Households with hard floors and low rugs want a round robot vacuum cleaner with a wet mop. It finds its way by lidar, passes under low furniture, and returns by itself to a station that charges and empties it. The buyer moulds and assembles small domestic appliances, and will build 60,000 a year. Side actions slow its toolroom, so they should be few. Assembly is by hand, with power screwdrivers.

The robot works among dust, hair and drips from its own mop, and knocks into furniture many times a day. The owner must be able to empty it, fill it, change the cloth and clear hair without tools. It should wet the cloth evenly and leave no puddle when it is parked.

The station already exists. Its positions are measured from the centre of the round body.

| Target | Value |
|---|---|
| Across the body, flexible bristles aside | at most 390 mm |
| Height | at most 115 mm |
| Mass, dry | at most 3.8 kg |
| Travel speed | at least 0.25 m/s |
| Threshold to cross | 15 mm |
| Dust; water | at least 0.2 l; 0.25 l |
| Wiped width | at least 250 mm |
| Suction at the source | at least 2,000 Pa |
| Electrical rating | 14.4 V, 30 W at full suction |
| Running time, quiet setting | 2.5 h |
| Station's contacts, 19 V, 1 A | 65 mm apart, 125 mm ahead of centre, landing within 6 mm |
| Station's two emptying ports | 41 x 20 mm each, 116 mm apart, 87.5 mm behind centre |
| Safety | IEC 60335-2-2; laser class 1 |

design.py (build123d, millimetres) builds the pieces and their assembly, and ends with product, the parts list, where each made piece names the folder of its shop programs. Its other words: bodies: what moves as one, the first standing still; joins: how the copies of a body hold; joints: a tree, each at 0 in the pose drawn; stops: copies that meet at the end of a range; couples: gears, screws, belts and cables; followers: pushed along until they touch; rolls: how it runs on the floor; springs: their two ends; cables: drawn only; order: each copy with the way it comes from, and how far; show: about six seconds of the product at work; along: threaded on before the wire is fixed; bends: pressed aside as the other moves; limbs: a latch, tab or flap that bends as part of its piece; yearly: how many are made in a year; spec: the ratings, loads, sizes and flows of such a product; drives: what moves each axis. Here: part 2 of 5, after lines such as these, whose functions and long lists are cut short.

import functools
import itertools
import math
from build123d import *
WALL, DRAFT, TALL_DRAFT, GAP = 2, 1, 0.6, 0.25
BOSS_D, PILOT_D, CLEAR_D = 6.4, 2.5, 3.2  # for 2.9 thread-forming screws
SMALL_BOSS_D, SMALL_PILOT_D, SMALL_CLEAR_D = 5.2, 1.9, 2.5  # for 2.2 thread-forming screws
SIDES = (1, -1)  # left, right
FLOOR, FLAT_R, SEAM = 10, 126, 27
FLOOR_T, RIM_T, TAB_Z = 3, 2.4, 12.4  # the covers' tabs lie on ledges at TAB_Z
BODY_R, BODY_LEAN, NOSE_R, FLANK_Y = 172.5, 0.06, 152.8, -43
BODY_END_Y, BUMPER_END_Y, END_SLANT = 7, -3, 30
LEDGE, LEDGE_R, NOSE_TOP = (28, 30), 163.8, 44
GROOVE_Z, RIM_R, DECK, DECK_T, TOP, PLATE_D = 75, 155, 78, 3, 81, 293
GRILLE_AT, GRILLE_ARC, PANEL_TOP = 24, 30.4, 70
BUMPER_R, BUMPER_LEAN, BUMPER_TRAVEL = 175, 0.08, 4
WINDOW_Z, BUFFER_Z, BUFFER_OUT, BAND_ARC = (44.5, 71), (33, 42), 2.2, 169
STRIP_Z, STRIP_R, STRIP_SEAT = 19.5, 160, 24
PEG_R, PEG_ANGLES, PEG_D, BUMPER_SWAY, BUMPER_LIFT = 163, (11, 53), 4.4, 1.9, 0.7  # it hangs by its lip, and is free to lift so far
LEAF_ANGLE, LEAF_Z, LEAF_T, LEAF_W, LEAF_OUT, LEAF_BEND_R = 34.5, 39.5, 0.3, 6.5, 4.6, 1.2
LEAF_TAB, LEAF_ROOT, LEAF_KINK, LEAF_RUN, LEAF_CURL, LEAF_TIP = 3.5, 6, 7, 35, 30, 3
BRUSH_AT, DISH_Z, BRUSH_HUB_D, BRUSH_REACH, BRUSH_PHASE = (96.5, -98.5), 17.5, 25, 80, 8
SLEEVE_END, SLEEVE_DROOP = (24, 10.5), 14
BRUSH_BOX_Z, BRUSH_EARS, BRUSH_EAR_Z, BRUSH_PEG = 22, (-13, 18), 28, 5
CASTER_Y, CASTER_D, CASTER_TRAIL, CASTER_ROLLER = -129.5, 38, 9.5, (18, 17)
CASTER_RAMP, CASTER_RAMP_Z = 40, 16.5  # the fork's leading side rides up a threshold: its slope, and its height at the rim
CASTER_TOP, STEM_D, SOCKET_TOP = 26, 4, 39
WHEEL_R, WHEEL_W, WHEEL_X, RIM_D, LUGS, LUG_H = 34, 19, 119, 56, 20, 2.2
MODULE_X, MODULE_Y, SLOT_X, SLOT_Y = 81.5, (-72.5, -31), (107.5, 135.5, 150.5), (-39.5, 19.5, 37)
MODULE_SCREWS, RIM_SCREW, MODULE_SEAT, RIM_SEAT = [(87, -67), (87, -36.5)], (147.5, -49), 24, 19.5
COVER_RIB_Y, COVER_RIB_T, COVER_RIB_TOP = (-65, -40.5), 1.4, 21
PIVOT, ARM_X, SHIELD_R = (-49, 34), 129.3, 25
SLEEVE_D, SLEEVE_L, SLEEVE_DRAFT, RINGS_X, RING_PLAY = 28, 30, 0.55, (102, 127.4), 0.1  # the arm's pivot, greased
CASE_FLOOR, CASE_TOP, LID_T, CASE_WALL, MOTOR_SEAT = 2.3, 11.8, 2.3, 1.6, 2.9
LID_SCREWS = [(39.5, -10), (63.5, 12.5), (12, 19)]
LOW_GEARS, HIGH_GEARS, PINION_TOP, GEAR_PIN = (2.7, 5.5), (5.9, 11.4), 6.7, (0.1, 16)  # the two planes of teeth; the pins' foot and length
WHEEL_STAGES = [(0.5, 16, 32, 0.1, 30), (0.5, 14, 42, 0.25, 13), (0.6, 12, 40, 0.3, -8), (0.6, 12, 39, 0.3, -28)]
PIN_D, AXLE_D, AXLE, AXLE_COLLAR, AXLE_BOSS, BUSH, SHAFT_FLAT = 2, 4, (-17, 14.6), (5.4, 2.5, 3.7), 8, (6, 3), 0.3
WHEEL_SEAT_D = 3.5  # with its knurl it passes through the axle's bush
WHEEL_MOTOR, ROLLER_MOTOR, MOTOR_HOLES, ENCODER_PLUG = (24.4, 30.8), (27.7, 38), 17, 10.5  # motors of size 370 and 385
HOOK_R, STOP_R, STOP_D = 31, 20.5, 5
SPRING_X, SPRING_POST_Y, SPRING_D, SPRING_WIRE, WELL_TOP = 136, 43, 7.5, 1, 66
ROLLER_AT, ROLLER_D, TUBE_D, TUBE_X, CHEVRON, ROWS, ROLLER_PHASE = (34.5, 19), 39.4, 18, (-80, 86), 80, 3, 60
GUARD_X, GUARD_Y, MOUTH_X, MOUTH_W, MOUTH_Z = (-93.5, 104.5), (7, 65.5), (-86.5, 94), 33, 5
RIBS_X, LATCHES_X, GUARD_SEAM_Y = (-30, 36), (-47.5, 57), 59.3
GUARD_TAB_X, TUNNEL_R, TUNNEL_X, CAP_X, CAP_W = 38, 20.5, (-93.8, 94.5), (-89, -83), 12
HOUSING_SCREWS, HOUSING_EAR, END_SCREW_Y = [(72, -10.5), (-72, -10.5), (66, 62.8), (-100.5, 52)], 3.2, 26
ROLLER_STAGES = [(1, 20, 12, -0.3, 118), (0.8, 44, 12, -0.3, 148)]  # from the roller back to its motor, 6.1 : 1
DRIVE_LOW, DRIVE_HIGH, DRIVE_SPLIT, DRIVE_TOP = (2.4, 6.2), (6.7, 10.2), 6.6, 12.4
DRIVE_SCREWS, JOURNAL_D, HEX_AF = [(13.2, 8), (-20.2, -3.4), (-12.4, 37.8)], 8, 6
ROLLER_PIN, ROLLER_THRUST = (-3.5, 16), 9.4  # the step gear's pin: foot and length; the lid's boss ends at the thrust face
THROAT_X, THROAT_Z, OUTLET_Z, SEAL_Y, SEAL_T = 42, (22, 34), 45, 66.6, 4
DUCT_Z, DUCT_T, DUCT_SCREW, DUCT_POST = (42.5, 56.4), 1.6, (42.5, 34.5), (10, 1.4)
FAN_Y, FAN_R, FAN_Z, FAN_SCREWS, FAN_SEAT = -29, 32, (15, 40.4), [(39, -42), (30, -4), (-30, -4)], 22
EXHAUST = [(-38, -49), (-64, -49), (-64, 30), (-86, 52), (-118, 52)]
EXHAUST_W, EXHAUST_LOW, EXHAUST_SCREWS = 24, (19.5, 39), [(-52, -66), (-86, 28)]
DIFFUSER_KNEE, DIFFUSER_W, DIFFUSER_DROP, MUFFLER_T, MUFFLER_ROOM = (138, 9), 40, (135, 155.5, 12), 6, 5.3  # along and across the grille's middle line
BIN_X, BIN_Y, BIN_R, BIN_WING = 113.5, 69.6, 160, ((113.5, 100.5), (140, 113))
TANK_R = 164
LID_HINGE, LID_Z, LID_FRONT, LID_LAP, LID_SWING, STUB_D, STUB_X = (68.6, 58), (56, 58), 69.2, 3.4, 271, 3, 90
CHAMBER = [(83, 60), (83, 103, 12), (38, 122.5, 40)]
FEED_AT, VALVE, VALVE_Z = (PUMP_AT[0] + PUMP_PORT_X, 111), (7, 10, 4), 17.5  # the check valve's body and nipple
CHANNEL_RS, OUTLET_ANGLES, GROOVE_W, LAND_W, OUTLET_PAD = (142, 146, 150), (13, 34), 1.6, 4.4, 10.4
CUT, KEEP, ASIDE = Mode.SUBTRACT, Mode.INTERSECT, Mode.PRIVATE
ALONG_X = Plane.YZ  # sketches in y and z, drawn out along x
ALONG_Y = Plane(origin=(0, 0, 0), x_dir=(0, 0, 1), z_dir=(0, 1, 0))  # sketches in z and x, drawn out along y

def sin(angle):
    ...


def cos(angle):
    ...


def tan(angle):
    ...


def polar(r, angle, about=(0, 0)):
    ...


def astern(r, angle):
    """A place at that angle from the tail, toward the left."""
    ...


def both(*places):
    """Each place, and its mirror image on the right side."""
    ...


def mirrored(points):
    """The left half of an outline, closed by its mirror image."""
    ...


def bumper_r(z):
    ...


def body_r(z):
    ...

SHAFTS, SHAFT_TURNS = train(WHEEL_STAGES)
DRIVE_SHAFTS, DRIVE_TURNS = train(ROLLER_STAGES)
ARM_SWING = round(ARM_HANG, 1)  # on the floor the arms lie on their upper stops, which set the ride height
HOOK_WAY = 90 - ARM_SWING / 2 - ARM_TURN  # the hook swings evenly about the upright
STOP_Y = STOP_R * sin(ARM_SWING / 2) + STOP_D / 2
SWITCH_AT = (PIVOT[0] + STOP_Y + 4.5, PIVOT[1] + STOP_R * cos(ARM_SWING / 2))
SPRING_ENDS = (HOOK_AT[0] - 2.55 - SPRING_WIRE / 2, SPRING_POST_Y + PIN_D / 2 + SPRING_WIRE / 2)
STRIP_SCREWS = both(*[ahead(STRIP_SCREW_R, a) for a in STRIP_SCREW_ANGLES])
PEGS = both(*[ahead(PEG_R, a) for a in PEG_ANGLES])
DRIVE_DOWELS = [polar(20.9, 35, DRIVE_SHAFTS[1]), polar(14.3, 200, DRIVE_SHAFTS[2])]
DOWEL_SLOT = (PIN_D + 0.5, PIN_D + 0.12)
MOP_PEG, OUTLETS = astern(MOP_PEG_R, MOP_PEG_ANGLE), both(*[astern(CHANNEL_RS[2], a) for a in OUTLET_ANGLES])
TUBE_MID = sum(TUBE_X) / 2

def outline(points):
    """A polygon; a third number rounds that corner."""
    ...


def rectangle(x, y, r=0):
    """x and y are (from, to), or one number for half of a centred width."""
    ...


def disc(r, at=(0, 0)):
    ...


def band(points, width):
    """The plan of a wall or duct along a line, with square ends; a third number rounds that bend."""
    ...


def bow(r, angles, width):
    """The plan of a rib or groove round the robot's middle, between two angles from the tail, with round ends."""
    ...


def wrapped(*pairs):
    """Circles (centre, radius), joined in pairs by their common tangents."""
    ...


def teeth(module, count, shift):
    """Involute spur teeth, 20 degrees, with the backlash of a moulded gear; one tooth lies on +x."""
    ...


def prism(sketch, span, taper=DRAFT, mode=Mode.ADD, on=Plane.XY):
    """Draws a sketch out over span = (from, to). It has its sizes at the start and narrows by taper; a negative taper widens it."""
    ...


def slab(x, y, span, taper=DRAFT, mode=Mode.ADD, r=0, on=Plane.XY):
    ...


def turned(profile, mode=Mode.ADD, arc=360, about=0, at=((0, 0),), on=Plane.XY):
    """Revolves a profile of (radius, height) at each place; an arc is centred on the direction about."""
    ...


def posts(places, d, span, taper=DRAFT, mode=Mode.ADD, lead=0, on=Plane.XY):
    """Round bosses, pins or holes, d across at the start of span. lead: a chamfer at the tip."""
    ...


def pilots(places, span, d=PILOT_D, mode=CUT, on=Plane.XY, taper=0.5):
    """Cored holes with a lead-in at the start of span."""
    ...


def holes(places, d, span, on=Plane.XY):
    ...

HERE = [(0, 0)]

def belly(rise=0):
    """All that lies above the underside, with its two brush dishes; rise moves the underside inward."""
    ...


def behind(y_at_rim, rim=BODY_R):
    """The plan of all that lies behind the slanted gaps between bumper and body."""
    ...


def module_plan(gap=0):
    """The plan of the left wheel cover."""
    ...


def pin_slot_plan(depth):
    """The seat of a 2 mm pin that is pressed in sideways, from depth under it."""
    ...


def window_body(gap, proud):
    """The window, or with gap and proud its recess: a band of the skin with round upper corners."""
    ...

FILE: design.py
def make_bumper_window():
    with BuildPart() as window:
        add(window_body(0, 0))
    return window.part


def make_buffer_strip():
    low, high = BUFFER_Z
    with BuildPart() as strip:
        foot, head = bumper_r(low) + BUFFER_OUT, bumper_r(high) + BUFFER_OUT + 0.4
        turned([(bumper_r(low) - 0.8, low + 0.16), (bumper_r(low), low), (foot - 0.4, low + 0.1), (foot, low + 0.5), (head, high - 0.5), (head - 0.4, high - 0.1), (bumper_r(high), high),
                (bumper_r(high) - 0.8, high - 0.16)], arc=BAND_ARC, about=-90)
    return strip.part


def make_bumper_strip():
    top = SEAM - 0.3
    with BuildPart() as strip:
        turned([(150, STRIP_Z), (BUMPER_R - 0.4, STRIP_Z, 3.5), (BUMPER_R, top), (BUMPER_R - 2.1, top), (BUMPER_R - 2.4, STRIP_Z + 2.2, 1.3), (150, STRIP_Z + 2.2)], arc=184, about=-90)
        prism(disc(STRIP_R) + outline(mirrored([(140, -76), (157.5, -47), (157.5, 20)])), (10, 30), 0, CUT)
        slab(15.5, (-168.7, -STRIP_R + 0.6), (STRIP_Z + 0.5, STRIP_Z + 5), r=2)
        slab(13, (-166.5, -150), (10, 30), -DRAFT, CUT, r=1)
        posts(STRIP_SCREWS, 7.6, (STRIP_Z + 1.5, STRIP_SEAT))
        for x, y in PEGS:  # they float in pockets of the chassis' ledge
            with Locations(Pos(x, y) * Rot(0, 0, math.degrees(math.atan2(y, x)))):
                slab(0.9, 5.5, (STRIP_Z + 1, LEDGE[0] - BUMPER_LIFT))
        posts(PEGS, PEG_D + 0.15, (STRIP_Z + 1, LEDGE[1] + 1.5), 0.55, lead=0.5)
        prism(behind(BUMPER_END_Y, BUMPER_R), (30, 10), -DRAFT, CUT)
        posts(STRIP_SCREWS, 4.9, (STRIP_Z - 1, STRIP_SEAT - 2), DRAFT, CUT)
        holes(STRIP_SCREWS, SMALL_CLEAR_D, (STRIP_Z, SEAM))
    return strip.part


def leaf_line():
    """The middle line of the left bumper spring's leaf, about its screw."""
    mid, r = -LEAF_OUT + LEAF_T / 2, LEAF_BEND_R + LEAF_T / 2
    kink = (-LEAF_ROOT, mid)
    curl = polar(LEAF_RUN, 180 + LEAF_KINK, kink)
    return [(LEAF_TAB, mid), (*kink, r), (*curl, r), polar(LEAF_TIP, 180 + LEAF_KINK - LEAF_CURL, curl)]


def bumper_spring(side):
    """A leaf that hangs from a screwed tab and presses the bumper out."""
    r, foot = LEAF_BEND_R, -LEAF_BEND_R - 0.6
    with BuildPart() as spring:
        prism(band(leaf_line(), LEAF_T), (foot, foot - LEAF_W), 0)
        prism(outline([(LEAF_TAB, 0), (LEAF_TAB, LEAF_T), (-LEAF_OUT, LEAF_T, r + LEAF_T), (-LEAF_OUT, foot - 1), (LEAF_T - LEAF_OUT, foot - 1), (LEAF_T - LEAF_OUT, 0, r)]), (-LEAF_TAB, LEAF_TAB), 0, on=ALONG_X)
        holes(HERE, SMALL_CLEAR_D, (-1, 1))
        if side < 0:
            mirror(about=Plane.YZ, mode=Mode.REPLACE)
    return spring.part


def make_left_bumper_spring():
    return bumper_spring(1)


def make_right_bumper_spring():
    return bumper_spring(-1)


# ---------------------------------------------------------------- wheel modules
def handed(side, plane):
    """Makes the piece that is being built its own mirror image, for the right side."""
    if side < 0:
        mirror(about=plane, mode=Mode.REPLACE)


def ring_bore(end, mode=CUT):
    """The cone in which the arm's sleeve runs; it follows the sleeve's draft, so that both rings have the same play."""
    start = RINGS_X[0] - 3
    posts([PIVOT], SLEEVE_D + 2 * RING_PLAY - 2 * (ARM_X - start) * tan(SLEEVE_DRAFT), (start, end), -SLEEVE_DRAFT, mode, on=ALONG_X)


def wheel_cover(side):
    """Closes the underside ahead of the wheel, and carries the two rings in which the arm swings."""
    (y, z), ring_r = PIVOT, SLEEVE_D / 2 + 3
    notch = z + STOP_R * cos(ARM_SWING / 2) - STOP_D / 2 - 0.6
    heels = [(y + ring_r + 0.3, FLOOR)], [(SLOT_Y[0] + 0.4, FLOOR), (SLOT_Y[0] + 1.7, 17.5), (y + ring_r, z - 8, 12)]  # the outer one leaves the arm its room
    plan = module_plan(GAP) & (disc(NOSE_R) + outline([(0, -58.5), (ARM_X + 14.6, -58.5), (151.6, -49), (151.6, 0), (0, 0)]))
    with BuildPart() as cover:
        prism(plan, (5, 30), -TALL_DRAFT / 6)
        add(belly(), mode=KEEP)
        add(belly(2.2), mode=CUT)
        with BuildPart():
            posts(MODULE_SCREWS, 9.9, (FLOOR, MODULE_SEAT))
            posts([RIM_SCREW], 6.6, (FLOOR, RIM_SEAT))
            for x, heel, crown in zip(RINGS_X, heels, ([(y + ring_r - 0.6, z + ring_r, 14), (y - ring_r, z + ring_r, 14)],
                                                       [(y + ring_r - 0.9, z + 28, 2), (y + STOP_Y + 0.05, z + 28), (y + STOP_Y - 0.02, notch), (y - STOP_Y + 0.02, notch), (y - STOP_Y - 0.05, z + 24), (y - 15.5, z + 24, 2), (y - ring_r, z + 6, 10)])):
                with BuildPart():
                    prism(outline([(y - ring_r - 1.5, FLOOR), *heel, *crown]), (x - 2, x + 2), 0, on=ALONG_X)
                    slab((x - 1.7, x + 1.7), (-90, 0), (FLOOR, 70), 0.55, KEEP)
            for screw, near, far in zip(MODULE_SCREWS, COVER_RIB_Y, COVER_RIB_Y[::-1]):  # side ribs and crossed ribs take the arm's torque to the screws
                for run in ([(screw[0], near), (RINGS_X[1], near)], [screw, (RINGS_X[1], far)]):
                    prism(band(run, COVER_RIB_T), (FLOOR, COVER_RIB_TOP), TALL_DRAFT)
            add(belly(1.1), mode=KEEP)
        ring_bore(RINGS_X[1] + 3)
        holes([(SWITCH_AT[0], SWITCH_AT[1] + s * 3.25) for s in SIDES], 2, (RINGS_X[1] - 3, RINGS_X[1] + 3), ALONG_X)
        posts(MODULE_SCREWS, 6.8, (5, MODULE_SEAT - WALL), DRAFT, CUT)
        posts([RIM_SCREW], 6, (5, RIM_SEAT - 2.2), 0.5, CUT)
        holes([*MODULE_SCREWS, RIM_SCREW], CLEAR_D, (5, 30))
        handed(side, Plane.YZ)
    return cover.part


def make_left_wheel_cover():
    return wheel_cover(1)


def make_right_wheel_cover():
    return wheel_cover(-1)


def tip_r(module, count, shift):
    return module * (count / 2 + 1 + shift)


MOTOR_SCREWS = [polar(MOTOR_HOLES / 2, WHEEL_STAGES[0][4] + s * 90) for s in SIDES]


def case_plan(grow):
    """The room round the arm's gears and motor screws. The arm's x runs from pivot to axle, its z outward."""
    rooms = [(c, tip_r(m, wheel, -shift) + 0.5 + grow) for c, (m, _, wheel, shift, _) in zip(SHAFTS[1:], WHEEL_STAGES)]
    screws = [(p, 3.3 + grow) for p in MOTOR_SCREWS]
    return wrapped((screws[0], rooms[1]), (screws[1], rooms[0]), (((0, 0), 5.2 + grow), rooms[0]), *zip(rooms, rooms[1:]))


def case_rim():
    return case_plan(CASE_WALL + 0.15) + [disc(SMALL_BOSS_D / 2 + 0.1, p) for p in LID_SCREWS]


def gear_case(side):
    """The swinging arm: gear case, motor sleeve, the wheel's dust shield, axle boss, spring hook and stop peg. Its inside is."""
    hook, stop, cone = polar(HOOK_R, HOOK_WAY), polar(STOP_R, HOOK_WAY), SLEEVE_L * tan(SLEEVE_DRAFT)
    with BuildPart() as case:
        prism(case_rim(), (0, CASE_TOP))
        prism(disc(SLEEVE_D / 2 + 0.4) + wrapped((((0, 0), 9), (hook, 4))), (0, CASE_FLOOR))
        posts([SHAFTS[-1]], 2 * SHIELD_R, (0, CASE_FLOOR), 3)
        prism(case_plan(0.15), (CASE_TOP, CASE_FLOOR), DRAFT, CUT)
        posts(MOTOR_SCREWS, 6.2, (CASE_FLOOR - 0.5, MOTOR_SEAT), 0)
        turned([(12.3, 0.5), (SLEEVE_D / 2, 0.5), (SLEEVE_D / 2, 0), (SLEEVE_D / 2 - cone, 0.5 - SLEEVE_L), (SLEEVE_D / 2 - cone - 0.35, -SLEEVE_L), (12.3 + cone, -SLEEVE_L), (12.3, 0)])
        posts([SHAFTS[-1]], BUSH[0] + 4, (0.5, -AXLE_BOSS))
        posts([stop], STOP_D + 0.05, (0.5, -9.5), 0.55)
        turned([(0, 1), (2.6, 1), (2.48, 10.5), (2.1, 11), (0, 11)], at=[hook])
        pilots([SHAFTS[-1]], (-AXLE_BOSS, BUSH[1] - AXLE_BOSS), BUSH[0], taper=0)
        pilots(SHAFTS[1:-1], (CASE_FLOOR, -0.5), PIN_D, taper=0)
        posts([SHAFTS[-1]], AXLE_D + 0.8, (CASE_FLOOR + 0.1, -AXLE_BOSS), -DRAFT, CUT)
        holes(HERE, 6.6, (-1, 3))
        holes(MOTOR_SCREWS, CLEAR_D, (-1, 3))
        pilots(LID_SCREWS, (CASE_TOP, 1.5), SMALL_PILOT_D)
        pilots([hook], (11, 2), SMALL_PILOT_D)
        handed(side, Plane.XZ)
    return case.part


def make_left_gear_case():
    return gear_case(1)


def make_right_gear_case():
    return gear_case(-1)


def gear_lid(side):
    with BuildPart() as lid:
        prism(case_rim(), (CASE_TOP, CASE_TOP + LID_T), 3)
        high_wheels = [disc(tip_r(m, wheel, -shift) + 2.5, c) for c, (m, _, wheel, shift, _) in zip(SHAFTS[2::2], WHEEL_STAGES[1::2])]
        prism(case_plan(0.12) - case_plan(-1.2) - high_wheels, (CASE_TOP, CASE_TOP - 1.5), 3)  # a lip in the case's rim locates the lid
        posts(SHAFTS[1:-1], PIN_D + 3.6, (CASE_TOP + 1, sum(GEAR_PIN) + 1.3), 3, lead=0.4)
        pilots(SHAFTS[1:-1], (CASE_TOP, sum(GEAR_PIN) + 0.1), PIN_D + 0.1, taper=0)
        posts(HERE, 3.4, (CASE_TOP + 0.5, PINION_TOP + 0.5))  # keeps the pinion on its shaft
        posts([SHAFTS[-1]], BUSH[0] + 3.6, (CASE_TOP + 1, CASE_TOP + BUSH[1] + 1.5), 3, lead=0.4)
        pilots([SHAFTS[-1]], (CASE_TOP, CASE_TOP + BUSH[1]), BUSH[0], taper=0)
        holes(LID_SCREWS, SMALL_CLEAR_D, (CASE_TOP - 1, CASE_TOP + 3))
        handed(side, Plane.XZ)
    return lid.part


def make_left_gear_lid():
    return gear_lid(1)


def make_right_gear_lid():
    return gear_lid(-1)


def toothed(module, count, shift, span, hub_r=0):
    """A row of teeth; a large, thick wheel is cored from both faces, down to a web."""
    prism(teeth(module, count, shift), span, 0)
    rim, deep = module * (count / 2 - 1.25 + shift) - 1.5, (span[1] - span[0] - WALL) / 2
    if hub_r and rim > hub_r + 1.5 and deep > 0.5:
        for face, way in zip(span, SIDES):
            turned([(hub_r, face), (rim, face), (rim - 0.2, face + way * deep), (hub_r + 0.2, face + way * deep)], CUT)


def step_gear(k):
    """The wheel of stage k with the pinion of the next."""
    (module, _, count, shift, _), (next_module, pinion, _, next_shift, _) = WHEEL_STAGES[k:k + 2]
    low, high = LOW_GEARS, HIGH_GEARS
    with BuildPart() as gear:
        toothed(module, count, -shift, (low, high)[k % 2], 4.6)
        toothed(next_module, pinion, next_shift, (low[0], high[0]) if k % 2 else (low[1], high[1]))
        posts(HERE, 4, (CASE_FLOOR + 0.1, CASE_TOP - 0.1), 0)
        holes(HERE, PIN_D + 0.12, (0, 15))
    return gear.part


def make_first_gear():
    return step_gear(0)


def make_second_gear():
    return step_gear(1)


def make_third_gear():
    return step_gear(2)


def make_axle_gear():
    module, _, count, shift, _ = WHEEL_STAGES[-1]
    with BuildPart() as gear:
        toothed(module, count, -shift, HIGH_GEARS, 4.2)
        posts(HERE, 7, (HIGH_GEARS[0] + 1, CASE_TOP - 0.1), 0)
        pilots(HERE, (HIGH_GEARS[0], CASE_TOP), AXLE_D - 0.05, taper=0)
    return gear.part


def flatted_bore(d, span):
    """A press seat for a motor's shaft and its flat."""
    prism(disc(d / 2 - 0.03) & rectangle((-d, d / 2 - SHAFT_FLAT), d), span, 0, CUT)
    pilots(HERE, (span[0], span[0] + 0.4), d - 2 * SHAFT_FLAT)


def make_wheel_pinion():
    module, count, _, shift, _ = WHEEL_STAGES[0]
    with BuildPart() as pinion:
        toothed(module, count, shift, (LOW_GEARS[0], PINION_TOP))
        flatted_bore(2, (LOW_GEARS[0], PINION_TOP + 1))
    return pinion.part


def axle_profile():
    d, low, high = AXLE_COLLAR
    r, seat, step = AXLE_D / 2, WHEEL_SEAT_D / 2, -AXLE_BOSS - 0.2
    return [(0, AXLE[0]), (seat - 0.3, AXLE[0]), (seat, AXLE[0] + 0.5), (seat, step - 0.3), (r, step), (r, low), (d / 2, low), (d / 2, high), (r, high), (r, AXLE[1] - 0.4), (r - 0.3, AXLE[1]), (0, AXLE[1])]


def make_wheel_axle():
    """Knurled where wheel and gear are pressed on.."""
    with BuildPart() as axle:
        turned(axle_profile())
    return axle.part


def key_plan():
    with BuildSketch() as keys, PolarLocations(RIM_D / 2, 5):
        Rectangle(2, 4)
    return keys.sketch


def make_wheel():
    """Its middle is z = 0; the dished side, +z, faces the gear case."""
    half, r, hub = WHEEL_W / 2, RIM_D / 2, ARM_X - WHEEL_X - AXLE_BOSS - 0.2
    with BuildPart() as wheel:
        turned([(0, -half), (7.5, -half, 1), (8.5, -half + 1.5), (r - 2.5, -half + 1.5), (r - 2, -half), (r + 1.2, -half), (r + 1.2, -half + 1.6), (r + 0.12, -half + 1.6), (r - 0.12, half), (r - 1.9, half),
                (r - 2.2, -half + 3.5), (4.6, -half + 3.5), (4.4, hub), (0, hub)])
        prism(key_plan(), (-half + 1, half - 5), 0.6)  # keys for the tyre
        with PolarLocations(0, 6, 30):
            slab((3.5, r - 1.5), 0.7, (-half + 3, -2))
        pilots(HERE, (hub, AXLE[0] + ARM_X - WHEEL_X - 0.3), WHEEL_SEAT_D - 0.05, taper=0)
    return wheel.part


def make_tyre():
    """Moulded over the wheel: two rows of lugs, half a pitch apart."""
    half, base, step = WHEEL_W / 2, WHEEL_R - LUG_H, 360 / LUGS
    with BuildPart() as tyre:
        turned([(RIM_D / 2 + 0.12, -half + 1.6), (RIM_D / 2 + 1.2, -half + 1.6), (RIM_D / 2 + 1.2, -half), (base - 0.2, -half, 0.8), (base, 0), (base - 0.2, half, 0.8), (RIM_D / 2 - 0.12, half)], about=step / 4)
        for side in SIDES:
            with BuildPart():
                with PolarLocations(0, LUGS, (side + 1) * step / 4):
                    prism(outline([(base - 1, -3), (WHEEL_R + 0.5, -2.1), (WHEEL_R + 0.5, 2.1), (base - 1, 3)]), (0, side * half), 0.6)
                turned([(0, 0), (WHEEL_R, 0), (WHEEL_R - 0.1, side * (half - 1)), (base - 0.6, side * (half - 0.2)), (0, side * (half - 0.2))], KEEP, about=step / 4)
        prism(key_plan(), (-half + 1, half - 5), 0.6, CUT)
    return tyre.part


def coil(outer, wire, length):
    with BuildPart() as spring:
        turned([(outer / 2 - wire, 0), (outer / 2, 0), (outer / 2, length), (outer / 2 - wire, length)])
    return spring.part

def make_wheel_spring():
    """An extension spring with a loop at each end.."""
    length, r = SPRING_ENDS[1] - SPRING_ENDS[0], (SPRING_D - SPRING_WIRE) / 2
    with BuildPart() as spring:
        with Locations((0, 0, 2 * r - 0.3)):
            add(coil(SPRING_D, SPRING_WIRE, length - 4 * r + 0.6))
        for eye, root in ((r, 2 * r), (length - r, length - 2 * r)):
            with Locations((0, 0, eye)):
                Torus(r, SPRING_WIRE / 2, rotation=(90, 0, 0))
            slab(r, 0.3, (root - 0.2, root + 0.2), 0)
        slab(SPRING_D, SPRING_D, (0, length), 0, KEEP)
    return spring.part


# ---------------------------------------------------------------- caster
def make_caster_fork():
    r, (d, w) = CASTER_D / 2, CASTER_ROLLER
    pocket = outline([(-w / 2 - 0.6, -r - 2), (w / 2 + 0.6, -r - 2), (w / 2 + 0.6, d / 2 + 0.6 - CASTER_TRAIL, 3), (-w / 2 - 0.6, d / 2 + 0.6 - CASTER_TRAIL, 3)])
    ramp = Plane((0, r, CASTER_RAMP_Z), z_dir=(0, -sin(CASTER_RAMP), cos(CASTER_RAMP)))
    with BuildPart() as fork:
        turned([(0, 4), (11, 4.6, 14), (r - 0.2, 10.5, 5), (r, CASTER_TOP - 4), (0, CASTER_TOP - 4)], about=90)
        split(bisect_by=ramp)
        fillet(fork.faces().filter_by(ramp).edges(), 3)
        with BuildPart(mode=CUT):  # cored from above
            turned([(0, 6), (10.3, 6.6, 12), (r - 2.2, 11.5, 3), (r - 1.9, CASTER_TOP), (0, CASTER_TOP)], about=90)
            split(bisect_by=ramp.offset(WALL))
            slab(w / 2 + 2.6, (-r - 4, d / 2 + 2.6 - CASTER_TRAIL), (0, d + 2.4), DRAFT, CUT, r=4)
            slab(w / 2 + 5.6, (-CASTER_TRAIL - 3, -CASTER_TRAIL + 3), (0, d / 2 + 3), DRAFT, CUT)
            posts(HERE, 8.4, (0, CASTER_TOP), DRAFT, CUT)
        posts(HERE, 7.6, (d, CASTER_TOP))
        prism(pocket, (0, d + 0.6), TALL_DRAFT, CUT)
        pilots(HERE, (CASTER_TOP, d + 1.8), STEM_D - 0.08, taper=0)
        pin_slot((-CASTER_TRAIL, d / 2), 12.2, 0)
    return fork.part


def pin_slot(at, half, below):
    """The seat of a 2 mm pin that lies along x and is pressed in from below."""
    prism(Pos(*at) * pin_slot_plan(at[1] - below), (-half, half), 0, CUT, ALONG_X)


def idler(d, width, crown):
    """A barrel on a 2 mm pin, cored from both ends where it is thick."""
    half, r = width / 2, d / 2
    with BuildPart() as roller:
        with BuildSketch(Plane.XZ):
            with BuildLine():
                Polyline((r - crown, -half), (PIN_D / 2 + 0.18, -half), (PIN_D / 2 + 0.07, 0), (PIN_D / 2 + 0.18, half), (r - crown, half))
                ThreePointArc((r - crown, half), (r, 0), (r - crown, -half))
            make_face()
        revolve(axis=Axis.Z)
        for side in SIDES if d > 12 else ():
            turned([(2.6, side * half), (r - crown - 1.4, side * half), (r - crown - 1.6, side), (2.8, side)], CUT)
    return roller.part


def make_caster_roller():
    return idler(*CASTER_ROLLER, 1.6)


STEM_GROOVE = (SOCKET_TOP + 0.2, SOCKET_TOP + 0.85)  # for an E-clip DIN 6799 3.2


def stem_profile(grooved):
    r, low = STEM_D / 2, CASTER_ROLLER[0] + 2.2
    groove = [(r, STEM_GROOVE[0]), (1.6, STEM_GROOVE[0]), (1.6, STEM_GROOVE[1]), (r, STEM_GROOVE[1])] * grooved
    return [(0, low), (r - 0.3, low), (r, low + 0.5), (r, CASTER_TOP), (3.5, CASTER_TOP), (3.5, CASTER_TOP + 1.15), (r, CASTER_TOP + 1.15), *groove, (r, SOCKET_TOP + 2.2), (r - 0.4, SOCKET_TOP + 2.6), (0, SOCKET_TOP + 2.6)]


def make_caster_stem():
    with BuildPart() as stem:
        turned(stem_profile(True))
    return stem.part


# ---------------------------------------------------------------- side brushes
SLEEVE = Pos(SLEEVE_END[0], 0, SLEEVE_END[1]) * Rot(0, SLEEVE_DROOP, 0)  # x runs out of the sleeve
TUFT_ROOT = (8, 4.6, 2.1)


def make_brush_hub():
    r, top, (length, width, thick) = BRUSH_HUB_D / 2, BRUSH_BOX_Z - WALL - 0.6, TUFT_ROOT
    with BuildPart() as hub:
        turned([(0, 9.6), (4.3, 9.6), (4.6, 8.2), (6.5, 8.2, 3), (r, 10.6, 2), (r - 0.2, top), (r - 1.8, top), (r - 2, 12.4), (5.6, 10.6), (5.2, top), (0, top)], about=60)
        posts([polar(r + 0.1, 120 * k + side * 21) for k in range(3) for side in SIDES], 2.2, (9, 12.6), 3, CUT)  # a notch on each side of each arm
        with PolarLocations(0, 3), Locations(SLEEVE):
            prism(outline([(-width / 2 - 1, 0), (-width / 2 - 0.8, -thick / 2 - 1, 0.8), (width / 2 + 0.8, -thick / 2 - 1, 0.8), (width / 2 + 1, 0), (width / 2 + 0.8, thick / 2 + 1, 0.8), (-width / 2 - 0.8, thick / 2 + 1, 0.8)]), (0, -13.2), 0, on=ALONG_X)
            slab((-length, 1), width / 2, (-thick / 2, thick / 2), 0, CUT)
        slab(BRUSH_PEG / 2 - 0.04, BRUSH_PEG / 2 - 0.04, (top + 1, 11.8), 0, CUT, r=0.4)
    return hub.part


def bristle_tuft():
    """Nylon filaments that fan out from a fused root, and bend up where they sweep."""
    length, width, thick = TUFT_ROOT
    reach = (BRUSH_REACH - SLEEVE_END[0]) / cos(SLEEVE_DROOP)
    strands = []
    for row, k in itertools.product((-1, 0, 1), range(-4, 5)):
        across, rings = k + 0.4 * (row % 2) - 0.2, []
        for t in (-0.01, 0.3, 0.55, 0.8, 1):
            spread = max(t, 0) ** 1.5
            place = (t * (reach - 0.8 * ((k + row) % 3)), 0.5 * k + across * spread, row * (0.66 + 1.5 * spread) + max(t, 0) * (9 * t - 7.5))
            rings.append(Wire.make_polygon([Vector(place) + (0, *polar(0.23 + 0.4 * spread, a)) for a in (0, 90, 180, 270)]))
        strands.append(Solid.make_loft(rings, ruled=True))
    with BuildPart() as tuft:
        slab((-length, 0), width / 2, (-thick / 2, thick / 2), 0)
        add(strands, clean=False)
    return tuft.part


# ---------------------------------------------------------------- main roller
def hood_section(r):
    """The arch of the roller's tunnel, in y and z; its outside is widest at the roller's axis, its inside at the foot."""
    y, z = ROLLER_AT
    low, lean = FLOOR + WALL + 0.1, 0.12 if r > TUNNEL_R else -0.12
    with BuildSketch() as arch:
        with BuildLine():
            ThreePointArc((y - r, z), (y, z + r), (y + r, z))
            Polyline((y + r, z), (y + r - lean, low - (lean < 0)), (y - r + lean, low - (lean < 0)), (y - r, z))
        make_face()
    return arch.sketch


def make_roller_housing():
    """The tunnel over the roller, with the throat that leads to the bin.."""
    (y, z), (x0, x1), outer = ROLLER_AT, TUNNEL_X, TUNNEL_R + WALL
    with BuildPart() as housing:
        prism(hood_section(outer), (x0 - WALL, x1), 0, on=ALONG_X)
        prism(outline([(x0 - WALL + 0.3, 0), (x1 + 1, 0), (x1 + 1, 50), (x0 - WALL + 0.5, 50), (x0 - WALL + 0.1, z)]), (-90, 0), 0, KEEP, Plane.XZ)
        slab((x0 - 9, x0 + 0.1), (0, 70), (FLOOR, FLOOR + FLOOR_T + 0.2), 0, CUT)
        slab(THROAT_X + WALL, (y + 5, SEAL_Y - 1), (THROAT_Z[0] - 3, THROAT_Z[1] + WALL))
        slab(THROAT_X + 5, (SEAL_Y - WALL, SEAL_Y), (z, z + outer - 0.5), TALL_DRAFT)
        for x, ear_y in HOUSING_SCREWS:
            root = (x0 - 1, ear_y) if x < x0 else (x, y + math.copysign(TUNNEL_R + 1, ear_y - y))
            prism(wrapped((((x, ear_y), 3.4), (root, 3.6))), (z, z + HOUSING_EAR), 0)
        for side in SIDES:
            at = y + side * END_SCREW_Y
            prism(outline([(y + side * 18, z - 3.2), (at + side * 3.2, z - 3.2, 3.1), (at + side * 3.2, z + 3.2, 3.1), (y + side * 18, z + 3.2)]), (x1 - 11, x1), 0, on=ALONG_X)
        posts([*both(DUCT_SCREW), EXHAUST_SCREWS[1]], BOSS_D + 0.5, (z + 16, DUCT_Z[1]))
        with BuildPart(mode=CUT):
            prism(hood_section(TUNNEL_R), (x0 - 0.3, x1 + 1), 0, on=ALONG_X)
            prism(outline([(x0 - 0.2, 0), (x1 + 1, 0), (x1 + 1, 50), (x0 + 0.4, 50)]), (-90, 0), 0, KEEP, Plane.XZ)
            slab((CAP_X[0] + 0.1, CAP_X[0] + 2.5), (0, 70), (45, 5), TALL_DRAFT, CUT)
            slab((CAP_X[0] - 3, CAP_X[1] + 1), (y - CAP_W / 2 - 0.3, y + CAP_W / 2 + 0.3), (5, z + CAP_W / 2), TALL_DRAFT)
        prism(rectangle(THROAT_Z, THROAT_X, 2), (SEAL_Y + 0.5, y + 6), DRAFT, CUT, ALONG_Y)
        holes(HOUSING_SCREWS, CLEAR_D, (z - 1, z + 4))
        pilots([*both(DUCT_SCREW), EXHAUST_SCREWS[1]], (DUCT_Z[1], z + outer + 0.5))
        pilots([(y + s * END_SCREW_Y, z) for s in SIDES], (x1, x1 - 9), on=ALONG_X)
    return housing.part


def drive_plan(grow, stage=None):
    """The room round the roller's gears; x runs back, y up, z outward from the tunnel's end."""
    (m0, wheel0, _, shift0, _), (m1, wheel1, _, shift1, _) = ROLLER_STAGES
    roller, step = (DRIVE_SHAFTS[0], tip_r(m0, wheel0, shift0) + 0.5 + grow), (DRIVE_SHAFTS[1], tip_r(m1, wheel1, shift1) + 0.5 + grow)
    upper = wrapped((step, (DRIVE_SHAFTS[2], 12 + grow)))
    return upper if stage else upper + disc(roller[1])


def drive_rim():
    return drive_plan(CASE_WALL + 0.1) + [disc(SMALL_BOSS_D / 2 + 0.2, p) for p in DRIVE_SCREWS] + [disc(PIN_D / 2 + 1.2, p) for p in DRIVE_DOWELS]


DRIVE_MOTOR_SCREWS = [polar(MOTOR_HOLES / 2, ROLLER_STAGES[1][4] + s * 90, DRIVE_SHAFTS[2]) for s in SIDES]


def make_roller_gear_case():
    """Closes the tunnel's left end, and carries motor and gears.."""
    outer, low = TUNNEL_R + WALL, FLOOR + WALL + 0.2 - ROLLER_AT[1]
    with BuildPart() as case:
        prism(drive_rim(), (0, DRIVE_SPLIT), DRAFT)
        prism(drive_rim() + (disc(outer) & rectangle(30, (low, 30))) + rectangle(END_SCREW_Y + 3.4, 3.4, 3.3), (0, WALL), 0)
        prism(drive_plan(0.1), (DRIVE_SPLIT, WALL), DRAFT, CUT)
        posts(HERE, JOURNAL_D + 4.4, (0.5, -3.6))
        posts([DRIVE_SHAFTS[1]], 6.8, (0.5, ROLLER_PIN[0] - 1.5))
        pilots(HERE, (WALL, -4), JOURNAL_D + 0.15, taper=0)
        pilots([DRIVE_SHAFTS[1]], (WALL, ROLLER_PIN[0]), 2.94, taper=0)
        for x, y in DRIVE_DOWELS:  # the step gear's pin locates the lid, and the dowels' slots point at it
            way = math.degrees(math.atan2(y - DRIVE_SHAFTS[1][1], x - DRIVE_SHAFTS[1][0]))
            with BuildSketch(mode=ASIDE) as slot, Locations((x, y)):
                SlotOverall(*DOWEL_SLOT, rotation=way)
            prism(slot.sketch, (DRIVE_SPLIT, DRIVE_SPLIT - 2.8), 0, CUT)
        holes([DRIVE_SHAFTS[2]], 10.2, (-1, 3))
        holes(DRIVE_MOTOR_SCREWS, 2.8, (-1, 3))
        holes([(s * END_SCREW_Y, 0) for s in SIDES], CLEAR_D, (-1, 3))
        pilots(DRIVE_SCREWS, (DRIVE_SPLIT, -1), SMALL_PILOT_D)
    return case.part


def make_roller_gear_lid():
    with BuildPart() as lid:
        prism(drive_rim(), (DRIVE_SPLIT, DRIVE_SPLIT + 1.6), 2)
        prism(drive_plan(CASE_WALL, 1), (DRIVE_SPLIT + 1, DRIVE_TOP), DRAFT)
        prism(drive_plan(0.1, 1), (DRIVE_SPLIT, DRIVE_HIGH[1] + 0.3), DRAFT, CUT)
        for end in (ROLLER_THRUST, sum(ROLLER_PIN) + 1):
            posts([DRIVE_SHAFTS[1]], 6.4, (DRIVE_TOP - 1, end), 3)
        pilots([DRIVE_SHAFTS[1]], (ROLLER_THRUST, sum(ROLLER_PIN) + 0.1), 3.02, taper=0)
        posts(DRIVE_DOWELS, PIN_D, (DRIVE_SPLIT + 0.5, DRIVE_SPLIT - 2.2), 0, lead=0.3)
        posts(DRIVE_SCREWS, 4.8, (DRIVE_SPLIT + 1.6, DRIVE_TOP + 1), -DRAFT, CUT)
        holes(DRIVE_SCREWS, SMALL_CLEAR_D, (DRIVE_SPLIT - 1, DRIVE_TOP))
    return lid.part


def hexagon(across):
    return outline([polar(across / 2 / cos(30), 60 * k) for k in range(6)])


def make_roller_gear():
    """Runs on its journal, and turns the roller by a hexagon.."""
    module, count, _, shift, _ = ROLLER_STAGES[0]
    with BuildPart() as gear:
        toothed(module, count, shift, DRIVE_LOW, 5.6)
        posts(HERE, 10, (WALL + 0.15, DRIVE_LOW[0] + 1), 0)
        posts(HERE, JOURNAL_D, (DRIVE_LOW[0], -3.9), 0)
        prism(hexagon(HEX_AF), (-3.9, -8), 2)
        posts(HERE, 3.2, (DRIVE_LOW[1], -6), 2, CUT)
    return gear.part


def make_roller_step_gear():
    (module, _, pinion, shift, _), (next_module, count, _, next_shift, _) = ROLLER_STAGES
    with BuildPart() as gear:
        toothed(next_module, count, next_shift, DRIVE_HIGH, 7.5)
        toothed(module, pinion, -shift, (DRIVE_LOW[0], DRIVE_HIGH[0]))
        posts(HERE, 5.6, (WALL + 0.1, DRIVE_HIGH[0]), 0)
        posts(HERE, 7.4, (DRIVE_HIGH[1] + 1, ROLLER_THRUST - 0.1), 3, CUT)
        holes(HERE, 3.12, (0, 15))
    return gear.part


def make_roller_pinion():
    module, _, count, shift, _ = ROLLER_STAGES[1]
    with BuildPart() as pinion:
        toothed(module, count, -shift, DRIVE_HIGH)
        posts(HERE, 6, (DRIVE_HIGH[0] + 1, 4.2), 0)
        flatted_bore(2.3, (4.2, DRIVE_HIGH[1] + 1))
    return pinion.part


def chevron(x):
    """How far a row has turned, at x from the middle of the roller."""
    return CHEVRON * (abs(x) / (TUBE_X[1] - TUBE_MID) - 0.5)


def clear_of_ribs(x, room):
    return all(abs(x + TUBE_MID - rib) > room for rib in RIBS_X)


TUFT_D, TUFT_PITCH, TUFT_DEEP, TUBE_WALL = 2.5, 5, 2.8, 3
BLADE_R, BLADE_X, BLADE_FOOT, COLLAR = ROLLER_D / 2 - 0.5, 78, 3, (1.2, 4)  # bristles and blades reach below the floor
TUFTS = [(x, (k + 0.5) * 360 / ROWS) for k in range(ROWS) for x in range(-70, 71, TUFT_PITCH) if clear_of_ribs(x, 3.6)]


def radial(x, turn=0):
    """A frame on the roller, whose z points out along a row; the roller's own axis is z."""
    return Rot(0, 0, turn + chevron(x)) * Pos(0, 0, x) * Rot(0, 90, 0)


def make_roller_tube():
    half, r = TUBE_X[1] - TUBE_MID, TUBE_D / 2
    with BuildPart() as tube:
        turned([(r - TUBE_WALL, -half), (r, -half), (r, half), (r - TUBE_WALL, half)], about=-60)
        with Locations(*[radial(*tuft) for tuft in TUFTS]):
            holes(HERE, TUFT_D, (r - TUBE_WALL - 1, r + 1))
    return tube.part


def twisted(section, half):
    """A section carried along both arms of a chevron."""
    arm = Solid.extrude_linear_with_rotation(Rot(0, 0, chevron(0)) * section, (0, 0, 0), (0, 0, half), chevron(half) - chevron(0))
    add([arm, arm.mirror(Plane.XY)], clean=False)


def make_roller_blades():
    """Three rubber chevrons, notched where the guard's ribs cross. They are moulded onto the tube in one shot, with wide feet and with collars that tie them round it."""
    r, (thick, wide) = TUBE_D / 2, COLLAR
    with BuildPart() as blade:
        flank = [(r - 1.2, BLADE_FOOT - 0.6), (r + 0.2, BLADE_FOOT), (r + 1.6, 1.5), (r + 2.8, 0.8), (BLADE_R, 0.45)]
        twisted(outline([(x, -y) for x, y in flank] + flank[::-1]).face(), BLADE_X)
        for rib in RIBS_X:
            turned([(12.5, rib - TUBE_MID - 1.8), (25, rib - TUBE_MID - 2.2), (25, rib - TUBE_MID + 2.2), (12.5, rib - TUBE_MID + 1.8)], CUT, about=180)
    with BuildPart() as blades:
        with PolarLocations(0, ROWS):
            add(blade.part)
        for x in (*[side * (BLADE_X - 1) for side in SIDES], *[rib - TUBE_MID for rib in RIBS_X]):
            posts(HERE, TUBE_D + 2 * thick, (x - wide / 2, x + wide / 2), 0)
        holes(HERE, TUBE_D, (-BLADE_X - 5, BLADE_X + 5))
    return blades.part


def roller_tuft():
    """Filaments folded over a wire staple, which the tufting machine drives into the walls of the hole."""
    r = TUBE_D / 2
    with BuildPart() as tuft:
        turned([(0, r - TUFT_DEEP), (TUFT_D / 2, r - TUFT_DEEP), (TUFT_D / 2, r + 0.2), (2.4, ROLLER_D / 2), (0, ROLLER_D / 2)])
    return tuft.part


def plug_body(flange):
    """An end plug of the roller: z = 0 is the tube's end, and the flange keeps hair from the bearing."""
    r = TUBE_D / 2 - TUBE_WALL - 0.02
    turned([(0, flange), (11, flange), (11, flange - 1.6), (9.5, 0), (r, 0), (r - 0.08, -5.4), (r - 0.5, -6), (r - 1.8, -6), (r - 2, -1), (0, -1)])


def make_drive_plug():
    with BuildPart() as plug:
        plug_body(4.4)
        turned([(5.2, 4.4), (9.2, 4.4), (8.2, 1.8), (5.4, 1.8)], CUT)
        prism(hexagon(HEX_AF + 0.15), (4.4, 0.3), 2, CUT)
    return plug.part


def make_idle_plug():
    with BuildPart() as plug:
        plug_body(2)
        posts(HERE, 5.8, (0, -8))
        posts(HERE, 6.6, (1, 3.6), 18)
        pilots(HERE, (3.6, -5.4), 2.96, taper=0)
    return plug.part


def make_roller_cap():
    """Holds the bearing of the roller's free end."""
    length = CAP_X[1] - CAP_X[0]
    with BuildPart() as cap:
        slab(CAP_W / 2, CAP_W / 2, (0, length), TALL_DRAFT, r=2.5)
        pilots(HERE, (0, 3.6), 6.96, taper=0)  # bearing 683
        posts(HERE, 5.4, (3, length - 1.2), DRAFT, CUT)
    return cap.part


LIP = [(-1, 3.6), (1, 3.6), (1, 0), (1.6, 0), (1.6, -0.9), (-3.6, -4.4), (-4.2, -3.7), (-1.2, -1.2), (-1.2, 0), (-1, 0)]
LIP_AT = (ROLLER_AT[0] + MOUTH_W / 2 + 3.6, MOUTH_Z)


def make_roller_guard():
    (y, z), top, half = ROLLER_AT, FLOOR + WALL, MOUTH_W / 2
    with BuildPart() as guard:
        slab(GUARD_X, GUARD_Y, (FLOOR, top), 0, r=3.3)
        slab((MOUTH_X[0] - 2.6, MOUTH_X[1] + 1.8), (y - half - 4.4, y + half + 7), (FLOOR + 0.5, MOUTH_Z), 6, r=1)
        with BuildPart():  # blister under the gear
            slab((MOUTH_X[1] - 1.4, GUARD_X[1] - 0.1), (0, 70), (FLOOR + 0.5, 0))
            prism(outline([(y - 13, FLOOR + 0.5), (y - 7, 4.2, 6), (y + 7, 4.2, 6), (y + 13, FLOOR + 0.5)]), (0, 110), 0, KEEP, ALONG_X)
        with BuildPart(mode=CUT):
            slab((MOUTH_X[1] - 3, GUARD_X[1] - 1.5), (0, 70), (top + 1, 0))
            prism(outline([(y - 12.5, top + 1), (y - 12.5, FLOOR + 0.8), (y - 6, 5.8, 5), (y + 6, 5.8, 5), (y + 12.5, FLOOR + 0.8), (y + 12.5, top + 1)]), (0, 110), 0, KEEP, ALONG_X)
        with BuildPart(mode=CUT):
            slab((MOUTH_X[0], MOUTH_X[1] - 1.2), (0, 70), (top + 1, -1))
            prism(outline([(y - half, 0), (y + half, 0), (y + half + 0.1, 7.5), (y + half + 2.8, top + 0.5), (y - half - 2.8, top + 0.5), (y - half - 0.1, 7.5)]), (-110, 110), 0, KEEP, ALONG_X)
        for x in RIBS_X:
            prism(outline([(y - half - 1, MOUTH_Z + 0.1), (y, 2.2, 60), (y + half + 1, MOUTH_Z + 0.1), (y + half + 1, 7.4), (y, 4.7, 58), (y - half - 1, 7.4)]), (x - 1.1, x + 1.1), 0, on=ALONG_X)
        slab((GUARD_X[0] - 1, GUARD_X[1] + 1), (GUARD_SEAM_Y - 0.3, GUARD_SEAM_Y + 0.3), (FLOOR - 0.5, FLOOR + 0.4), 3, CUT)
        for x in (-36, 42):  # gaps in the front edge let crumbs in
            prism(outline([(x - 14, 4), (x + 14, 4), (x + 10, 7.4), (x - 10, 7.4)]), (-y + half - 0.5, -y + half + 6), 0, CUT, Plane.XZ)
        with Locations(*[(x, GUARD_Y[0]) for x in LATCHES_X]):
            prism(outline([(1.6, FLOOR + 1), (1.3, 25, 2.6), (-5.5, 25, 2.6), (-5.6, 19.2), (-6.55, 16.6), (-6.55, 16.05), (-5.6, 16.05), (-5.5, FLOOR + 0.6), (-4.2, FLOOR + 0.6), (-4, 23.7, 1.3), (-0.1, 23.7, 1.3), (0, FLOOR + 1)]), (-4, 4), 0, on=ALONG_X)
        with Locations(*both((GUARD_TAB_X, GUARD_Y[1]))):
            prism(outline([(-2.2, FLOOR + 1), (0, FLOOR + 1), (0, 12.55), (2.2, 12.55), (2.2, 13.5), (1.2, 14.2), (-2.1, 14.2)]), (-5, 5), 0, on=ALONG_X)
        # Saddle and stop for the roller's cap, and the groove of the lip
        slab((CAP_X[0] - 1, MOUTH_X[0] - 0.1), (y - 5, y + 5), (top - 0.5, z - CAP_W / 2), 0)
        slab((CAP_X[0] - 2.3, CAP_X[0] - 0.1), (y - 5, y + 5), (top - 0.5, z + 3), TALL_DRAFT)
        slab((MOUTH_X[0], MOUTH_X[1] - 2), (LIP_AT[0] - 0.95, LIP_AT[0] + 0.95), (MOUTH_Z - 1, MOUTH_Z + 3.7), TALL_DRAFT, CUT)
    return guard.part


def make_guard_lip():
    with BuildPart() as lip:
        prism(outline(LIP), (MOUTH_X[0] + 0.2, MOUTH_X[1] - 2.2), 0, on=ALONG_X)
    return lip.part


# ---------------------------------------------------------------- air path
def suction_plan(inset=0):
    return wrapped((((0, FAN_Y), 22 - inset), ((0, FAN_Y + 1), 22 - inset))) + outline(mirrored([(21.5 - inset, FAN_Y), (DUCT_SCREW[0] - 5 - inset, DUCT_SCREW[1] + 8, 20), (THROAT_X + 3 - inset, 58, 10), (THROAT_X + 3 - inset, SEAL_Y + 3 * inset)]))


def make_suction_duct():
    """Leads from the bin's filter to the fan's inlet."""
    with BuildPart() as duct:
        prism(suction_plan(), DUCT_Z[::-1])
        prism(suction_plan(DUCT_T), (DUCT_Z[1], DUCT_Z[0] + DUCT_T), DRAFT, CUT)
        holes([(0, FAN_Y)], 30, (DUCT_Z[0] - 1, DUCT_Z[1]))
    return duct.part


def make_suction_lid():
    with BuildPart() as lid:
        prism(suction_plan() + rectangle(DUCT_SCREW[0] + 3.6, (DUCT_SCREW[1] - 3.6, DUCT_SCREW[1] + 3.6), 3.5), (DUCT_Z[1], DUCT_Z[1] + DUCT_T), 0)
        prism((suction_plan(DUCT_T + 0.1) - suction_plan(DUCT_T + 1.3)) & rectangle(60, (-90, SEAL_Y - 3)), (DUCT_Z[1] + 0.5, DUCT_Z[1] - 1.2), 0)
        with Locations((0, FAN_Y)), PolarLocations(0, 2, angular_range=180):  # the deck bears on this cross, and so holds the duct down on the fan's seal
            slab(DUCT_POST[0] / 2, DUCT_POST[1] / 2, (DUCT_Z[1] + DUCT_T, DECK - DECK_T), TALL_DRAFT)
        holes(both(DUCT_SCREW), CLEAR_D, (DUCT_Z[1] - 1, DUCT_Z[1] + 3))
    return lid.part


def ramp(low, high, start, mode):
    """All that lies under a face of the exhaust duct, which climbs over the roller's tunnel."""
    prism(outline([(-90, 0), (-90, low), (start, low, 14), (start + 36, high, 14), (100, high), (100, 0)]), (-180, 0), 0, mode, ALONG_X)


def on_grille(profile, mode):
    """A profile of (radius, height) in the middle of the right grille, drawn out across it."""
    with Locations(on_flank(-1, 0, 0)):
        prism(outline(profile), (-40, 40), 0, mode, Plane.XZ)


def mouth_r(z):
    """The diffuser's mouth leans as the grille does."""
    return body_r(z) - WALL - MUFFLER_ROOM


def under_exhaust(rise, start):
    """All that lies under the duct's floor, which falls again in the diffuser."""
    top, foot, drop = DIFFUSER_DROP
    high = DUCT_Z[0] + rise
    with BuildPart() as room:
        ramp(EXHAUST_LOW[0] + rise, high, start, Mode.ADD)
        on_grille([(top + rise / 4, high + 1), (top + rise / 4, high), (foot + rise / 4, high - drop), (180, high - drop), (180, high + 1)], CUT)
    return room.part


def exhaust_plan(inset=0, past=0):
    """The duct, and the diffuser that turns it toward the grille."""
    (x0, y0), *bends, (x1, y1) = EXHAUST
    half, (knee_r, knee), wide = EXHAUST_W / 2 - inset, DIFFUSER_KNEE, DIFFUSER_W / 2 - 1.1 * inset
    corners = [(knee_r, 1.1 * inset - knee), (162, -wide), (170, -wide), (170, wide), (162, wide)]
    diffuser = [polar(back, 90 - GRILLE_AT, polar(r, 180 - GRILLE_AT)) for r, back in corners]
    return band([(x0 + past, y0), *[(*p, 14) for p in bends], (x1, y1)], 2 * half) + outline([(x1 + 1, y1 - half), (x1 + 1, y1 + half), (x1, y1 + half), *diffuser[::-1], (x1, y1 - half)])


def make_exhaust_duct():
    """Leads from the fan's outlet to the muffler on the right grille."""
    with BuildPart() as duct:
        prism(exhaust_plan(), (DUCT_Z[1] + 1, 15), TALL_DRAFT)
        with BuildPart(mode=CUT):
            prism(exhaust_plan(DUCT_T, 2), (DUCT_Z[1] + 1, 15), TALL_DRAFT)
            add(under_exhaust(DUCT_T, -33.6), mode=CUT)
        add(under_exhaust(0, -33), mode=CUT)
        ramp(EXHAUST_LOW[1], DUCT_Z[1], -40, KEEP)
        on_grille([(mouth_r(10), 10), (180, 10), (180, 60), (mouth_r(60), 60)], CUT)
    return duct.part


def make_exhaust_lid():
    with BuildPart() as lid:
        ears = [wrapped(((p, 3.6), (root, 3.8))) for p, root in zip(EXHAUST_SCREWS, ((EXHAUST_SCREWS[0][0], EXHAUST[0][1]), (EXHAUST[2][0], EXHAUST_SCREWS[1][1])))]
        prism(exhaust_plan() + ears, (30, 60), 0)
        ramp(EXHAUST_LOW[1] + DUCT_T, DUCT_Z[1] + DUCT_T, -40.4, KEEP)
        ramp(EXHAUST_LOW[1], DUCT_Z[1], -40, CUT)
        on_grille([(mouth_r(10), 10), (180, 10), (180, 60), (mouth_r(60), 60)], CUT)
        holes(EXHAUST_SCREWS, CLEAR_D, (30, 60))
    return lid.part


def bin_seal_plan():
    """x across, y up: one frame for the throat, and one for the duct over it."""
    return rectangle(THROAT_X + 5, (THROAT_Z[0] - 3, LID_Z[1]), 2) - rectangle(THROAT_X, THROAT_Z, 2) - rectangle(THROAT_X, (OUTLET_Z, DUCT_Z[1] - 2), 2)


def make_bin_seal():
    with BuildPart() as seal:
        prism(bin_seal_plan(), (0, SEAL_T), 0)
    return seal.part


FAN_SEAL = (40, 30, 3)
MUFFLER_Z = (DUCT_Z[0] - DIFFUSER_DROP[2], DUCT_Z[1] + DUCT_T)


def make_fan_seal():
    with BuildPart() as seal:
        prism(disc(FAN_SEAL[0] / 2) - disc(FAN_SEAL[1] / 2), (0, FAN_SEAL[2]), 0)
    return seal.part


def make_muffler():
    """Open-cell foam, glued over the diffuser's mouth and squeezed by the grille, so that all the air goes through it."""
    with BuildPart() as foam:
        slab(DIFFUSER_W / 2 + 0.5, (0, MUFFLER_Z[1] - MUFFLER_Z[0]), (0, MUFFLER_T), 0, r=1)
    return foam.part


# ---------------------------------------------------------------- bin and tank
def chamber_plan(grow=0, front=BIN_Y + WALL):
    (x0, _), (x1, y1, r1), (x2, y2, r2) = CHAMBER
    return outline(mirrored([(x0 + grow, front), (x1 + grow, y1 + 0.65 * grow, r1 + grow), (x2 + 0.2 * grow, y2 + grow, r2 + grow)]))


def tank_plan(inset=0):
    """The tank's back, with a flat for the catch, and its corners cut off where the wings start."""
    return disc(TANK_R - inset) & outline(mirrored([(127, 0), (127, 70 - 2.4 * inset), (90, 150 - 2.4 * inset), (90, BIN_R - inset)]))


def channels(width, pad=0):
    """From the feed to the middle, then forked twice, so that each outlet is as far from the pump."""
    (inner, middle, outer), (near, far), fork = CHANNEL_RS, OUTLET_ANGLES, sum(OUTLET_ANGLES) / 2
    feed = math.degrees(math.atan2(*FEED_AT))
    links = [(FEED_AT, astern(inner, feed)), (astern(inner, 0), astern(middle, 0)), *[(astern(middle, side * fork), astern(outer, side * fork)) for side in SIDES]]
    runs = [bow(inner, (feed, 0), width), bow(middle, (-fork, fork), width), *[bow(outer, (side * near, side * far), width) for side in SIDES], *[band(link, width - 0.1) for link in links]]
    return disc(width / 2 + 0.6, FEED_AT) + runs + [disc(pad / 2, p) for p in OUTLETS if pad]
